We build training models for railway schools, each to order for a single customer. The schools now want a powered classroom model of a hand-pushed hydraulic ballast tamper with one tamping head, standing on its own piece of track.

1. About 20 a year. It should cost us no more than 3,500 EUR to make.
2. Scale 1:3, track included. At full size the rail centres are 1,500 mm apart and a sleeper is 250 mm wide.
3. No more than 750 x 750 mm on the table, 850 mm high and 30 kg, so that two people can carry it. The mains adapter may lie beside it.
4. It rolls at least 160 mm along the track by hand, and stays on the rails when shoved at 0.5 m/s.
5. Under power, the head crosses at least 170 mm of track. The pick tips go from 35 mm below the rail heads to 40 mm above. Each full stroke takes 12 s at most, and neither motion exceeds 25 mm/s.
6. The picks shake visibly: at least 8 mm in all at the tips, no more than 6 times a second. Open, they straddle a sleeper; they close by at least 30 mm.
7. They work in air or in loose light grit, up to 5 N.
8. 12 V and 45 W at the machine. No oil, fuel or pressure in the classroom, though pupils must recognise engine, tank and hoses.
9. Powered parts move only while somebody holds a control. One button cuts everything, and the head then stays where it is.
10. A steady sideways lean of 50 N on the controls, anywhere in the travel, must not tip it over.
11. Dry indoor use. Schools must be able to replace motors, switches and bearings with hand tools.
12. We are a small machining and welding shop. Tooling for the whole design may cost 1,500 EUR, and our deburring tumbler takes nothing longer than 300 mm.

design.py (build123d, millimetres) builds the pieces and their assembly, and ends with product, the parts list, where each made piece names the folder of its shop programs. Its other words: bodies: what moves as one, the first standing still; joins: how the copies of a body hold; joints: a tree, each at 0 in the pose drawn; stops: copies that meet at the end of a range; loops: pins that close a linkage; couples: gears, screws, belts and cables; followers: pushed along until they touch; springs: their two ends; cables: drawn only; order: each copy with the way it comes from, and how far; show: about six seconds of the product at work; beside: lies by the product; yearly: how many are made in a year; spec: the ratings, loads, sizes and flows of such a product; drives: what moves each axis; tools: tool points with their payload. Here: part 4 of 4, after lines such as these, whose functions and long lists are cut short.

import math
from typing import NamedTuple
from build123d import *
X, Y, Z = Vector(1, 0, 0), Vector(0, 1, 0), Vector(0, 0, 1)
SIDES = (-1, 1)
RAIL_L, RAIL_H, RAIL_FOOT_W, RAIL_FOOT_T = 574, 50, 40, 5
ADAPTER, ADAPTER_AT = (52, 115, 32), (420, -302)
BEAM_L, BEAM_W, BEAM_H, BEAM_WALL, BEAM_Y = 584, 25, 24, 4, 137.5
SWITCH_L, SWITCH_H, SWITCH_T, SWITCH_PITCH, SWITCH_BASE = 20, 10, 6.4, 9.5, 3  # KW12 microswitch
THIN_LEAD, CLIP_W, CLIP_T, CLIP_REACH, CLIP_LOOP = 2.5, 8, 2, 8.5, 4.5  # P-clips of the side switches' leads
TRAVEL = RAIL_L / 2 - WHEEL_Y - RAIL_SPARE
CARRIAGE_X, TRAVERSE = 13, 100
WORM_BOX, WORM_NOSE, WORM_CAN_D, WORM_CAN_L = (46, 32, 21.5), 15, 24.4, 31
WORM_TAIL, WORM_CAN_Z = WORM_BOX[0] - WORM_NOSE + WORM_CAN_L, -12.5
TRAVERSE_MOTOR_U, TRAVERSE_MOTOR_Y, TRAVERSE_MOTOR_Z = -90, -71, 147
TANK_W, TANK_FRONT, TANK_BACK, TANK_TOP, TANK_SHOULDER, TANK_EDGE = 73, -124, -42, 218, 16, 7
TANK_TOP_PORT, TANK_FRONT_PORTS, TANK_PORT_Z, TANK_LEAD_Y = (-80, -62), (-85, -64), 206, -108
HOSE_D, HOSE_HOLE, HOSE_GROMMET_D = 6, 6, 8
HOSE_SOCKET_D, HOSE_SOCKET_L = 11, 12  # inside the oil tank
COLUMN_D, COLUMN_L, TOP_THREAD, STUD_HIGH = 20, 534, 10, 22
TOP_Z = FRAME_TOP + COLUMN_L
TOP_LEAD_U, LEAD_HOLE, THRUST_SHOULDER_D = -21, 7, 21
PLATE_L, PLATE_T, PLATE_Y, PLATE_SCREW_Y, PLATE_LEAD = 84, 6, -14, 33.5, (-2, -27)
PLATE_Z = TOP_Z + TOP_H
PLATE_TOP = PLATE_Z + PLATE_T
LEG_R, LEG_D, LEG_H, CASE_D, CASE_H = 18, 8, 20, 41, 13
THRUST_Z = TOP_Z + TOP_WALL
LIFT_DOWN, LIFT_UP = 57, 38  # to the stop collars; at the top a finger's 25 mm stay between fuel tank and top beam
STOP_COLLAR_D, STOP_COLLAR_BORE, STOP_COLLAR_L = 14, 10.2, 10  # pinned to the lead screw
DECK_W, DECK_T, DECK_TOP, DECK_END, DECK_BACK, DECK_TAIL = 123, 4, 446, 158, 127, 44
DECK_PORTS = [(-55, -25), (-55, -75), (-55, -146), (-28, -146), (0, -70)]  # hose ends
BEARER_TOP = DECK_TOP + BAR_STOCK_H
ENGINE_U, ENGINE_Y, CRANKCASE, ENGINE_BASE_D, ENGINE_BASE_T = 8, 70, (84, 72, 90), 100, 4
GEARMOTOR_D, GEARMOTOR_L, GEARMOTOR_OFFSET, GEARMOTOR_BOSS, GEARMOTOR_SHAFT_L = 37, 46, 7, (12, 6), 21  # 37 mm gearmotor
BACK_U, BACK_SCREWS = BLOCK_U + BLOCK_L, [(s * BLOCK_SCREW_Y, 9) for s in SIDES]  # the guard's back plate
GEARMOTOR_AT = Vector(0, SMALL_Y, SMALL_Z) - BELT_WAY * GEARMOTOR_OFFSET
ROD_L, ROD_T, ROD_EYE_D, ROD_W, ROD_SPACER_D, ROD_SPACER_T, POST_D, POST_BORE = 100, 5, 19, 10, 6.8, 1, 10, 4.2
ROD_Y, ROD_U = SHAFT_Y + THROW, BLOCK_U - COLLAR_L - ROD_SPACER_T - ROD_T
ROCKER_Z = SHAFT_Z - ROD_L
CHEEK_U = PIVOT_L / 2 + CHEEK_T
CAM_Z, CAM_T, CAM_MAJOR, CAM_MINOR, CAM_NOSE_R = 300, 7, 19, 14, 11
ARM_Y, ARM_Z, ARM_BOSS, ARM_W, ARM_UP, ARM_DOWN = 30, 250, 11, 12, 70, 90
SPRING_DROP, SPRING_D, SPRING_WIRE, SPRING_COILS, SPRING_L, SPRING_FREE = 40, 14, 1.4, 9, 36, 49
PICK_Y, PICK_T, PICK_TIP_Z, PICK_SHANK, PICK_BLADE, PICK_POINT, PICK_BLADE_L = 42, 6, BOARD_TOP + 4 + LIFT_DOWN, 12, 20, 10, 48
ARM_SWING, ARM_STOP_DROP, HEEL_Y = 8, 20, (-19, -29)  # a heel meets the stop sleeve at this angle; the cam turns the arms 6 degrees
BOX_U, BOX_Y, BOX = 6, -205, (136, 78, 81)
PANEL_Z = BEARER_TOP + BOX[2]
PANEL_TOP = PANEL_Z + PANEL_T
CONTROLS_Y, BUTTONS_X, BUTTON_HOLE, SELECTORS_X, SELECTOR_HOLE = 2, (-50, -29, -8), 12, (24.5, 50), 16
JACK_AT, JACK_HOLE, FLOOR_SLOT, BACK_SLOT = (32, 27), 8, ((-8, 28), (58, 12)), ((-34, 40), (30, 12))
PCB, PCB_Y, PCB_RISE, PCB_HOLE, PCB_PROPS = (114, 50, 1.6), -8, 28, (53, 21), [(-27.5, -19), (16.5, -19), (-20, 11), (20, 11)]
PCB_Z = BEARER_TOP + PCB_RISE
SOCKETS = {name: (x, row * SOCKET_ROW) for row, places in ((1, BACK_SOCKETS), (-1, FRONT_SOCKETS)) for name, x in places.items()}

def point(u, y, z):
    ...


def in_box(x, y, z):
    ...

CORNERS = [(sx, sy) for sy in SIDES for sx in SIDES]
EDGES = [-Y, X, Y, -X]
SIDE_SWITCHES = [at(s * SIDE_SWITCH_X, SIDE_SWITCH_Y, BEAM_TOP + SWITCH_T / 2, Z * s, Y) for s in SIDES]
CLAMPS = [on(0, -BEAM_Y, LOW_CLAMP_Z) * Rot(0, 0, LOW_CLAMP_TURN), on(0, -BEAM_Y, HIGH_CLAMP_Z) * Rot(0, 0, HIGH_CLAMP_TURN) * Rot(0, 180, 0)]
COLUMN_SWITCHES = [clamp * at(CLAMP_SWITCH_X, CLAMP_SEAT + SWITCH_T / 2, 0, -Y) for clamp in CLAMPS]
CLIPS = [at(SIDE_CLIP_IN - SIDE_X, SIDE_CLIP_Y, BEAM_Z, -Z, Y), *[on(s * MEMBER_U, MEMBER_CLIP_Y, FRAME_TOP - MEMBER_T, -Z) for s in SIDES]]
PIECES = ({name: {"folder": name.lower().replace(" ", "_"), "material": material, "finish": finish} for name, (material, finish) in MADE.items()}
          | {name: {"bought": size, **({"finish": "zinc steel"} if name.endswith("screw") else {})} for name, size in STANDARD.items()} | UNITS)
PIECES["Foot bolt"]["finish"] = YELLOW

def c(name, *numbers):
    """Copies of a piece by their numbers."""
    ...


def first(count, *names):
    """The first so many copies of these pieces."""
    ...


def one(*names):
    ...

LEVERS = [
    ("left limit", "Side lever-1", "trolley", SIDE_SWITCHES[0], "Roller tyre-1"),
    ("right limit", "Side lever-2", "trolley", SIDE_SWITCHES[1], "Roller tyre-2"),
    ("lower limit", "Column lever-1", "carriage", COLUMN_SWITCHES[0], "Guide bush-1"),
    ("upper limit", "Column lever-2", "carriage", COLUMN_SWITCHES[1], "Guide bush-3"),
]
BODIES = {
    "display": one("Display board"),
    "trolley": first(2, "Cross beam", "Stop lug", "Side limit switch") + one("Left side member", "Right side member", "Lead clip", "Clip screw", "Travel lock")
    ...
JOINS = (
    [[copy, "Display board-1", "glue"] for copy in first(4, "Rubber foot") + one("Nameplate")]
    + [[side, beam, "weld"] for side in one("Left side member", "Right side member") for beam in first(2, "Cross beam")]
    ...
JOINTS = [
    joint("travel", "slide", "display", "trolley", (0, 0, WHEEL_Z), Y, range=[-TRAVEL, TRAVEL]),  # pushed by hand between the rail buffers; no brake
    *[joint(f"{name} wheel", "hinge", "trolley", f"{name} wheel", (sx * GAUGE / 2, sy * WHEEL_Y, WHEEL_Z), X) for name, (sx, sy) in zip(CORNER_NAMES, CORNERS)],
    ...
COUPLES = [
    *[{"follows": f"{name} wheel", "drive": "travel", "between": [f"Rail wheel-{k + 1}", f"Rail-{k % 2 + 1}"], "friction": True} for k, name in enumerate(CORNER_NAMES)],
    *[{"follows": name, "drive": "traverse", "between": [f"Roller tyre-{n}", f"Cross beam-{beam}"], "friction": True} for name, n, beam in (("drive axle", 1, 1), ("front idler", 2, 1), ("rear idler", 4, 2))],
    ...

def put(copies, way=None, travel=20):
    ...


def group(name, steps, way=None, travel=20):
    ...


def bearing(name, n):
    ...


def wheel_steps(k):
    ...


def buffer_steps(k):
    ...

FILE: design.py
def clamp_steps(n):
    out, pair = CLAMPS[n - 1].y_axis.direction, (2 * n - 1, 2 * n)
    steps = [put(c("Switch clamp", n)), put(c("Column limit switch", n) + c("Column lever", n), out), put(c("Column switch screw", *pair), out), put(c("Column switch nut", *pair), -out)]
    return [*group(f"clamp {n}", steps, Z, TOP_Z + 2 * STUD_HIGH - CLAMPS[n - 1].position.Z), put(c("Clamp screw", n), -out), put(c("Clamp nut", n), out, 10)]


def arm_steps(n):
    out = Y * SIDES[n - 1]
    steps = [put(c("Tamping arm", n)), put(c("Spring spigot", n), -out), put(c("Spigot screw", n), -out),
             put(c("Pick", n), out), put(c("Pick screw", 2 * n - 1, 2 * n), out), put(c("Pivot sleeve", n + 1), X)]
    return group(f"arm {n}", steps, out, 30)


TROLLEY_STEPS = [
    put(c("Cross beam", 1)), put(one("Left side member", "Right side member"), Y), put(c("Cross beam", 2), Y), put(c("Wheel fork", 1, 2), -Y), put(c("Wheel fork", 3, 4), Y),
    put(first(2, "Stop lug"), -Z), put(first(4, "Stop block"), Z, 25), put(first(4, "Stop screw"), -Z),
    *[step for k in range(4) for step in wheel_steps(k)],
    *[put(c("Side limit switch", n) + c("Side lever", n), Z) for n in (1, 2)], put(first(4, "Side switch screw"), Z),
    put(one("Lead clip"), -Z), put(one("Clip screw"), -Z), put(one("Travel lock"), Z, 45),
]
CARRIAGE_STEPS = [
    *[{"group": f"roller {n}", "steps": [put(c("Roller hub", n)), put(c("Roller tyre", n), Y)]} for n in (1, 2, 3, 4)],
    put(c("Carriage bar", 1)), put(c("Foot pad", 1), Y), put(one("Left long member", "Right long member"), Y), put(c("Carriage bar", 2), Y), put(c("Foot pad", 2), Y),
    put(first(4, "Axle bush"), Y), put(c("Lead clip", 2, 3), -Z), put(c("Clip screw", 2, 3), -Z), put(one("Motor bracket"), Z),
    put(one("Traverse motor", "Traverse motor shaft"), -Y), put(first(4, "Traverse motor screw"), Y), put(one("Motor sprocket"), Y), put(c("Sprocket set screw", 2), Z, 10),
    {"group": "drive axle", "steps": [put(one("Drive axle")), put(c("Axle washer", 1), -Y), put(c("Axle screw", 1), -Y)]},
    put(["@roller 1"], -X, 40), put(one("Axle sprocket"), -X, 40), put(["@drive axle"], -Y, 310), put(["@roller 3"], Y), put(c("Sprocket set screw", 1), Z, 10),
    put(first(2, "Stub axle"), -Y, 30), put(c("Axle washer", 2, 3), -Y), put(c("Axle screw", 2, 3), -Y), put(["@roller 2"], Y), put(["@roller 4"], Y),
    put(first(4, "Roller set screw"), Z, 30),
    {"put": one("Chain"), "in_place": "wound"}, put(first(2, "Bracket screw"), Z),  # tightened once the chain is set
    put(one("Oil tank"), Z, 100), put(first(2, "Tank screw") + one("Ball knob"), Z), put(one("Knob screw"), Z, 30),
]
ROCKER_STEPS = [
    put(one("Motor cheek")), put(one("Squeeze motor", "Squeeze motor shaft"), -X), put(first(4, "Squeeze motor screw"), X), put(one("Cam"), X), put(one("Cam set screw"), Y),
    *arm_steps(1), put(one("Return spring"), Y, 30), *arm_steps(2), put(c("Pivot sleeve", 4), X),
    put(c("Pivot screw", 2, 3, 4), -X, 30), put(one("Lever cheek"), X), put(c("Pivot nut", 2, 3, 4), X),
]
ENGINE_STEPS = [put(one("Crankcase")), put(one("Drain screw"), -Y), put(one("Recoil cover"), -X), put(one("Recoil screw"), -X, 35)]
BACK_STEPS = [
    put(one("Guard plate")), put(one("Engine motor", "Engine motor shaft"), -X, 25), put(first(3, "Engine motor screw"), X),
    put(one("Small pulley"), X), put(one("Small pulley set screw"), Y),
]
TOP_STEPS = [
    put(one("Top beam")), put(bearing("Thrust", 1), Z, 35), put(one("Bearing cap"), Z, 35), put(first(2, "Bearing cap screw"), Z, 35), put(c("Cable bush", 1), -Z),
    *group("coupling", [put(one("Coupling")), put(one("Oldham coupling"), Z), put(c("Coupling set screw", 1), X)], Z, 60),
    put(one("Lock spacer"), -Z, 25), put(one("Bearing nut"), -Z, 25),
    *group("lead screw", [put(one("Lead screw")), put(c("Stop collar", 2), Z, 125), put(c("Cross pin", 3), X)], -Z), put(c("Cross pin", 1), X),
]
SHAFT_STEPS = [
    # The first bearing is pressed onto the shaft, up to its collar, and goes into the block by its outer ring.
    # The second is pressed on both rings at once, with anvils behind the collar and the block.
    put(one("Bearing block")), *group("eccentric shaft", [put(one("Eccentric shaft")), put(bearing("Shaft", 1), X, 55)], X, 40),
    put(one("Distance tube"), X, 50), put(bearing("Shaft", 2), X, 35),
    put(one("Rod spacer"), -X), *group("rod", [put(one("Connecting rod")), put(bearing("Rod", 1), -X), put(bearing("Rod", 2), -X)], -X), put(one("Crank screw"), -X),
]
PANEL_STEPS = [
    put(one("Panel")), put(one("Power button", "Red cap"), Z, 30), put(c("Run button", 1) + c("Green cap", 1), Z, 30), put(c("Run button", 2) + c("Green cap", 2), Z, 30), put(first(3, "Button nut"), -Z, 25),
    put(c("Selector", 1) + c("Selector knob", 1), -Z, 25), put(c("Selector", 2) + c("Selector knob", 2), -Z, 25), put(first(2, "Selector ring"), Z),
]
HEAD_STEPS = [
    put(one("Deck")), put(one("Hanger"), -Z), put(first(2, "Sleeve"), -Z, 50), put(c("Guide bush", 1, 2), -Z), put(c("Guide bush", 3, 4), Z), put(first(5, "Hose grommet"), -Z, 8),
    put(one("Nut tower"), Z), put(c("Tower screw", 1, 2), -Z), put(one("Lead nut"), Z), put(c("Tower screw", 3, 4), Z), put(one("Cover strip"), Z), put(first(2, "Strip screw"), Z),
    *group("eccentric", SHAFT_STEPS, Z, 120), put(first(2, "Block screw"), -Z),
    put(c("Pivot sleeve", 1), X), *group("rocker", ROCKER_STEPS, -Z, 40), put(c("Pivot screw", 1), -X, 30), put(c("Pivot nut", 1), X), put(one("Rod post"), -Y), put(one("Post screw"), X, 35),
    put(one("Post nut"), -X, 6),
    *group("guard bracket", [put(one("Guard bracket")), put(first(2, "Guard nut"), -X)], Z), put(first(2, "Guard bracket screw"), Z),
    put(first(2, "Engine bearer"), Z), *group("engine", ENGINE_STEPS, Z, 60),
    put(first(4, "Engine washer"), Z), put(first(4, "Engine screw"), Z, 35), put(one("Fuel tank"), Z), put(first(2, "Fuel tank screw"), Z, 60),
    *group("guard plate", BACK_STEPS, X, 50), put(first(2, "Guard plate screw"), X), put(one("Pulley spacer"), X, 30), put(one("Big pulley"), X, 30), put(one("Big pulley set screw"), Y),
    {"put": one("Belt"), "in_place": "wound"}, put(one("Belt guard"), X, 35), put(first(2, "Guard screw"), X, 40),
    put(first(2, "Console arm"), Z), put(first(4, "Console screw"), -Z), put(one("Control box"), Z), put(first(4, "Box screw"), Z, 90),
    put(one("Supply socket"), -Z), put(one("Socket nut"), Z, 85), put(one("Relay board"), Z, 80), put(first(4, "Board screw"), Z, 85),
    *group("panel", PANEL_STEPS, Z, 40), put(first(4, "Panel screw"), Z),
]
ORDER = [
    put(one("Display board")), put(first(2, "Rail"), Z), put(first(6, "Rail washer"), -Z, 5), put(first(6, "Rail screw"), -Z, 30), put(first(4, "Rubber foot"), -Z, 5), put(one("Nameplate"), Z),
    *[step for k, way in enumerate(EDGES) for step in (put(c("Edge trim", k + 1), way), put(c("Trim screw", 2 * k + 1, 2 * k + 2), way))],
    *group("trolley", TROLLEY_STEPS, Y, RAIL_L), *[step for k in range(4) for step in buffer_steps(k)],  # rolled on from the rails' ends, then shut in
    *group("carriage", CARRIAGE_STEPS, Z, 50),
    *[step for n in (1, 2) for step in group(f"column {n}", [put(c("Column foot", n)), put(c("Column", n), Z), put(c("Column screw", n), -Z, 35)], Z)],
    put(first(4, "Foot bolt"), Z, 25), put(first(2, "Keeper"), Y), put(first(4, "Keeper screw"), Y),
    *clamp_steps(1), *group("head", HEAD_STEPS, Z, 450), *clamp_steps(2),
    *group("top beam", TOP_STEPS, Z, 110),  # the screw is wound into its nut on the way down
    put(first(2, "Column washer"), Z), put(first(2, "Column nut"), Z),  # these and the foot bolts are tightened with the head as the gauge
    {"put": c("Stop collar", 1), "path": [[0, 0, -STOP_COLLAR_L - 2], [-40, 0, 0]]}, put(c("Cross pin", 2), X),
    *group("motor plate", [put(one("Motor plate")), put(c("Cable bush", 2), -Z)], Z, 30), put(first(4, "Plate screw"), Z),
    put(one("Lift gearbox", "Lift motor", "Lift motor shaft"), Z, 30), put(first(3, "Lift motor screw"), Z, 45),
    put(c("Coupling set screw", 2), X), put(one("Supply plug"), -Z), put(one("Mains adapter"), Z),
]


def socket(name):
    """The end of a lead, going down into its keyed socket on the relay board."""
    x, y = SOCKETS[name]
    return ["head", in_box(x, PCB_Y + y, PCB_Z + PCB[2]), [0, 0, -1]]


def via(body, *points):
    """Points (u, y, z) of a lead on the carriage or the head, each with its direction where one follows."""
    return [[body, point(*p[:3]), *([list(p[3])] if len(p) > 3 else [])] for p in points]


def over_to(name, u, y, rise):
    """A lead's arch over the relay board, from u, y down to its socket."""
    end = socket(name)
    return via("head", ((u + end[1][0] - CARRIAGE_X) / 2, (y + end[1][1]) / 2, PCB_Z + rise)) + [["head", [*end[1][:2], PCB_Z + 8], [0, 0, -1]], end]


def from_below(u, name):
    """Up through the slot in the floor of the control box, and over to a socket."""
    y = BOX_Y + FLOOR_SLOT[0][1] + 2
    return via("head", (u, y, BEARER_TOP - 4, Z), (u, y, PCB_Z + 8, Z)) + over_to(name, u, y, 21)


def from_behind(u, name):
    """Through the slot in the back of the control box, and over to a socket."""
    y, z = BOX_Y + BOX[1] / 2, BEARER_TOP + BACK_SLOT[0][1]
    return via("head", (u, y + 6, z - 2), (u, y - 4, z + 1)) + over_to(name, u, y - 10, 19)


def service_loop(x, deep, name, way, z):
    """From a switch in the panel to its socket, by a loop that lets the panel be laid beside the box."""
    low, (end_x, end_y) = PANEL_TOP - deep, SOCKETS[name]
    far = min(max(way * x, way * end_x) + 50, BOX[0] / 2 - 20)
    loop_points = [(x + way * 8, -9, low - 5), (x + way * 24, -13, z), (way * far, -13, z), (way * (far + 8), -21, z), (way * far, -29, z), (end_x + way * 18, -29, z - 2)]
    return [["head", in_box(x, CONTROLS_Y, low), [0, 0, -1]], *[["head", in_box(*p)] for p in loop_points], ["head", in_box(end_x, PCB_Y + end_y, PCB_Z + 12), [0, 0, -1]], socket(name)]


def switch_end(place, body, x=0):
    return [body, list((place * Pos(x, -SWITCH_BASE - 4, 0)).position), list(-place.y_axis.direction)]


def clipped(k, body, way):
    """A lead's two points in a P-clip."""
    middle = (CLIPS[k] * Pos(0, CLIP_REACH, CLIP_LOOP / 2 + 0.2)).position
    return [[body, list(middle + way * s * CLIP_W / 2), list(way)] for s in SIDES]


def side_core(k):
    """The second core of a side switch's lead, which leaves the sheath for the far terminal in a sleeve of its own."""
    return [switch_end(SIDE_SWITCHES[k], "trolley", -8), ["trolley", [SIDES[k] * 260, -113, 109]], ["trolley", [SIDES[k] * 257, -96, 109]], ["trolley", [SIDES[k] * 245, -86, 107]]]


def cable(d, finish, *runs, cores=2):
    return {"d": d, "finish": finish, **({} if finish == HOSE else {"cores": cores}), "through": [p for run in runs for p in run]}


BLACK, RED, CREAM, HOSE = "black rubber", "#e8322a plastic", "#eadfc0 plastic", "#ececea plastic"
# Supply: mains adapter, 12 V 5 A, by its cord to the locking socket in the box floor, and on to J1 and the 5 A fuse F1.
# Drive rail: 12 V, 3.4 A with all motors at their rating, through the contact of relay K1. The red button holds K1 in; released, it cuts every motor.
# Green buttons and selectors spring back: a motor runs only while its control is held, so nothing starts when the power returns.
# Each motor has a resettable fuse that holds its working current and trips under its stall current:
#   lift      works at 0.8 A (60 N),     rated 1.8, stalls at 3.6; F2 holds 1.0,  trips at 1.8
#   engine    works at 0.7 A,            rated 1.0, stalls at 2.0; F3 holds 1.0,  trips at 1.8
#   traverse  works at 0.15 A (20 N),    rated 0.3, stalls at 0.6; F4 holds 0.25, trips at 0.5; its tyres slip first
#   squeeze   works at 0.24 A (0.75 N m), rated 0.3, stalls at 0.6; F5 holds 0.25, trips at 0.5
# Lift motor: lift selector, upper and lower limit switch in series, each bridged by a diode; red lead along the top beam. A tripped switch shorts
# the motor through its third core and a diode, as the selector does in the middle: the head stops within 1.5 of the 4 mm that are left to the collar.
# Traverse motor: traverse selector, left and right limit switch in series, each bridged by a diode; black lead from the oil tank.
# Engine motor: vibrate button; red lead over the deck. Squeeze motor: squeeze button; black lead from the rocker.
# The worms hold their axes, so there are no brakes and no encoders. The left switch's lead is clipped low, and passes under axle and chain.
# Cores suit their crimps: 0.5 mm2, 1.3 across, on the VH plugs of the lift and on the supply; 0.2 mm2, 1 across, on the XH and PH plugs of all other leads.
# The right switch's lead sags to the board, which gives it the length for the left end of the traverse.
# Each lead ends in a keyed plug of its own size and is tied to the bar in the control box; plugs and ties are not drawn
CABLES = [
    cable(3.5, BLACK, [["display", [ADAPTER_AT[0], ADAPTER_AT[1] - ADAPTER[1] / 2, ADAPTER[2] / 2], [0, -1, 0]], ["display", [432, -398, 5]], ["display", [466, -392, 3]],
                       ["display", [472, -310, 3]], ["display", [452, -240, 5]], ["display", [398, -220, 24]], ["display", [361, -206, 46]], ["display", [310, -208, 94]],
                       ["display", [262, -200, 150]], ["display", [215, -188, 185]]],
          via("head", (119, -195, 230), (68, -190, 276), (41, -180, 335), (BOX_U + JACK_AT[0], BOX_Y + JACK_AT[1], BEARER_TOP - 32, Z))),
    cable(3, RED, [["head", in_box(*JACK_AT, BEARER_TOP + 13), [0, 0, 1]], ["head", in_box(JACK_AT[0] + 3, JACK_AT[1], PCB_Z + 10)], ["head", in_box(JACK_AT[0] + 5, 10, PCB_Z + 20)],
                   ["head", in_box(JACK_AT[0] + 6, -16, PCB_Z + 20)], socket("supply")]),
    *[cable(2.5, RED, service_loop(x, 22, "buttons", 1, PANEL_Z - 17 + 3 * k)) for k, x in enumerate(BUTTONS_X)],
    cable(2.5, RED, service_loop(SELECTORS_X[0], 29, "traverse selector", -1, PANEL_Z - 21), cores=4),
    cable(3.5, RED, service_loop(SELECTORS_X[1], 29, "lift selector", -1, PANEL_Z - 25), cores=4),
    cable(4, RED, via("carriage", (-2, 4, PLATE_TOP + LEG_H + CASE_H, Z), (-1, -12, 750, -Y), (-2, -28, 734, -Z), (*PLATE_LEAD, PLATE_TOP + 4, -Z), (*PLATE_LEAD, PLATE_Z - 2, -Z), (-7, -46, 675, -Y),
                      (-16, -84, 680), (-20, -120, 688, -Y), (TOP_LEAD_U, -BEAM_Y, THRUST_Z + 2, -Z), (TOP_LEAD_U, -BEAM_Y, TOP_Z - 4, -Z), (-4, -114, 636), (20, -108, 618), (29, -106, 598), (12, -100, 576)),
          via("head", (4, -62, 545), (-4, -72, 500), (-22, -128, 490, -Y)), from_behind(-20, "lift motor")),
    cable(3.5, RED, [switch_end(COLUMN_SWITCHES[1], "carriage")], via("carriage", (-28, -126, 606), (-18, -100, 588)), via("head", (-16, -80, 520), (-28, -112, 490, -Y)), from_behind(-27, "upper limit"), cores=3),
    cable(3.5, RED, via("head", (BACK_U - GEARMOTOR_L, GEARMOTOR_AT.Y, GEARMOTOR_AT.Z, -X), (-4, ENGINE_Y, 497), (-6, ENGINE_Y, BEARER_TOP + 2, -Z), (-11, 50, 453, -Y), (-14, 24, 452), (-24, 0, 452), (-27, -60, 456), (-33, -125, 486)),
          from_behind(-34, "engine motor")),
    cable(2.5, BLACK, via("rocker", (-CHEEK_U + WORM_CAN_Z, 0, CAM_Z - WORM_TAIL, -Z), (-24, -12, 225), (-26, -26, 243, Z), (-28, -32, 330)), via("head", (-26, -80, 410), (-22, -150, 425)), from_below(-14, "squeeze motor")),
    cable(2.5, BLACK, via("carriage", (TRAVERSE_MOTOR_U + WORM_CAN_D / 2, TRAVERSE_MOTOR_Y + WORM_CAN_Z, TRAVERSE_MOTOR_Z + WORM_TAIL - 4, X), (-56, -96, 180), (-54, TANK_LEAD_Y, 136, -Z), (-42, TANK_LEAD_Y, 125, X),
                          (-30, TANK_LEAD_Y, 125, X), (-18, -96, 104), (-10, -80, 104), (-8, -82, 160), (-12, -98, 210)),
          via("head", (-6, -80, 300), (-20, -104, 385), (-22, -150, 410)), from_below(-6, "traverse motor")),
    cable(THIN_LEAD, BLACK, [switch_end(SIDE_SWITCHES[0], "trolley", 8), ["trolley", [-256, -97, 107]], ["trolley", [-245, -86, 107]], ["trolley", [-226, -78, 92]], ["trolley", [-214, -70, 84]]],
          clipped(0, "trolley", Y), [["trolley", [-200, -38, 70]], ["trolley", [-160, -18, 52]]], via("carriage", (-122, 16, 33), (-96, 44, 30), (-74, 30, 40), (-88, 4, 76), (-92, -9, 104)),
          clipped(1, "carriage", X), via("carriage", (-50, -22, 110), (-36, -56, 104), (-24, -86, 108), (-10, -102, 128), (-6, -98, 200)),
          via("head", (0, -80, 295), (20, -104, 385), (22, -150, 410)), from_below(6, "left limit")),
    cable(THIN_LEAD, BLACK, [switch_end(SIDE_SWITCHES[1], "trolley", 8), ["trolley", [256, -97, 107]], ["trolley", [245, -86, 107]], ["trolley", [226, -84, 100]]],
          [["trolley", [208, -66, 74]], ["trolley", [188, -30, 42]], ["trolley", [155, 10, 31]]], via("carriage", (110, 40, 32), (92, 34, 52), (92, 10, 84), (90, -7, 110)), clipped(2, "carriage", -X),
          via("carriage", (54, -20, 124), (40, -50, 164), (24, -78, 194), (4, -86, 176), (-12, -90, 140), (-4, -94, 122), (4, -90, 150), (2, -88, 215)),
          via("head", (6, -80, 295), (23, -104, 388), (25, -150, 414)), from_below(14, "right limit")),
    *[cable(1.3, CREAM, side_core(k), cores=1) for k in (0, 1)],
    cable(3.5, RED, [switch_end(COLUMN_SWITCHES[0], "carriage")], via("carriage", (16, -109, 141), (20, -94, 142), (23, -88, 166), (23, -90, 232)), via("head", (23, -102, 298), (26, -112, 370), (28, -150, 418)),
          from_below(22, "lower limit"), cores=3),
    # Four dry hoses imitate the hydraulics; nothing flows in them, and the tanks hold nothing.
    # Their ends are bonded with cyanoacrylate into the sockets of the oil tank, and gripped by the grommets of the deck.
    cable(HOSE_D, HOSE, via("carriage", (TANK_FRONT_PORTS[0], TANK_FRONT + HOSE_SOCKET_L, TANK_PORT_Z, -Y), (TANK_FRONT_PORTS[0], TANK_FRONT, TANK_PORT_Z, -Y),
                            (-98, -154, 218), (-121, -156, 255)), via("head", (-134, -110, 327), (-114, -50, 388), (*DECK_PORTS[0], DECK_TOP, Z))),
    cable(HOSE_D, HOSE, via("carriage", (*TANK_TOP_PORT, TANK_TOP - HOSE_SOCKET_L, Z), (*TANK_TOP_PORT, TANK_TOP, Z), (-106, -62, 264)),
          via("head", (-119, -70, 328), (-102, -75, 370), (-78, -48, 372), (-60, -40, 345), (-52, -64, 345), (*DECK_PORTS[1], DECK_TOP, Z))),
    cable(HOSE_D, HOSE, via("carriage", (TANK_FRONT_PORTS[1], TANK_FRONT + HOSE_SOCKET_L, TANK_PORT_Z, -Y), (TANK_FRONT_PORTS[1], TANK_FRONT, TANK_PORT_Z, -Y),
                            (-64, -150, 190), (-62, -176, 205)), via("head", (-59, -212, 300), (-55, -154, 392), (*DECK_PORTS[2], DECK_TOP, Z))),
    cable(HOSE_D, HOSE, via("head", (*DECK_PORTS[3], DECK_TOP, -Z), (-43, -146, 322), (-46, -144, 262), (-34, -132, 226), (-12, -104, 232), (0, -92, 275), (0, -94, 350), (*DECK_PORTS[4], DECK_TOP, Z))),
]

product = {
    "name": "Teaching model of a hydraulic ballast tamper, scale 1:3",
    "yearly": 20,
    "pieces": PIECES,
    "bodies": BODIES,
    "joins": JOINS,
    "joints": JOINTS,
    "couples": COUPLES,
    "loops": [{"between": ["rod", "rocker"], "at": point(ROD_U + ROD_T / 2, ROD_Y, ROCKER_Z), "axis": list(X)}],
    "followers": [{"joint": name, "between": [f"Tamping arm-{n}", "Cam-1"], "toward": -1} for name, n in (("front arm", 1), ("rear arm", 2))]
    + [{"joint": name, "between": [lever, striker], "toward": -1} for name, lever, *_, striker in LEVERS],
    "springs": [{"copy": "Return spring-1", "from": ["front arm", point(0, -SPRING_L / 2, ARM_Z - SPRING_DROP)], "to": ["rear arm", point(0, SPRING_L / 2, ARM_Z - SPRING_DROP)]}],
    "stops": [
        *[{"joint": "travel", "at": sy * TRAVEL, "between": [f"Stop lug-{k % 2 + 1}", f"Rail buffer-{k + 1}"]} for k, (_, sy) in enumerate(CORNERS)],
        {"joint": "traverse", "at": -TRAVERSE - CARRIAGE_X, "between": ["Roller tyre-1", "Stop block-1"]},
        {"joint": "traverse", "at": TRAVERSE - CARRIAGE_X, "between": ["Roller tyre-2", "Stop block-2"]},
        {"joint": "lift", "at": -LIFT_DOWN, "between": ["Lead nut-1", "Stop collar-1"]},
        {"joint": "lift", "at": LIFT_UP, "between": ["Lead nut-1", "Stop collar-2"]},
        *[{"joint": name, "at": ARM_SWING, "between": [f"Tamping arm-{n}", "Pivot sleeve-4"]} for name, n in (("front arm", 1), ("rear arm", 2))],
    ],
    "drives": [
        {"joint": "traverse", "by": one("Traverse motor", "Traverse motor shaft"), "rated": 20, "peak": 30, "speed": 20, "brake": False},  # the tyres slip at the peak; the worm locks itself
        {"joint": "lift", "by": one("Lift gearbox", "Lift motor shaft"), "rated": 250, "peak": 500, "speed": 10, "brake": False},  # screw and worm lock themselves
        {"joint": "vibration", "by": one("Engine motor", "Engine motor shaft"), "rated": 0.2, "peak": 0.4, "speed": 1800, "brake": False},
        {"joint": "squeeze", "by": one("Squeeze motor", "Squeeze motor shaft"), "rated": 1, "peak": 2, "speed": 72, "brake": False},
    ],
    "tools": [{"on": "Pick-1", "at": point(0, -PICK_Y, PICK_TIP_Z), "payload_kg": 0.5}],
    "cables": CABLES,
    "order": ORDER,
    "beside": one("Mains adapter"),
    "show": [
        {"move": {"traverse": -95, "travel": 40, "lift": 30}, "seconds": 1.2},
        {"move": {"lift": -52, "vibration": 1080}, "seconds": 1.2},
        {"move": {"squeeze": 180, "vibration": 2520}, "seconds": 1.2, "steady": True},
        {"move": {"lift": 30, "vibration": 3240}, "seconds": 1},
        {"move": {"traverse": 70, "travel": -30}, "seconds": 1.2},
        {"move": {"lift": -52, "squeeze": 360, "vibration": 4680}, "seconds": 1.4},
        {"move": {"lift": 0, "traverse": 0, "travel": 0}, "seconds": 1},
    ],
    "spec": {"grams": 27000, "volts": 12, "watts": 45},
}
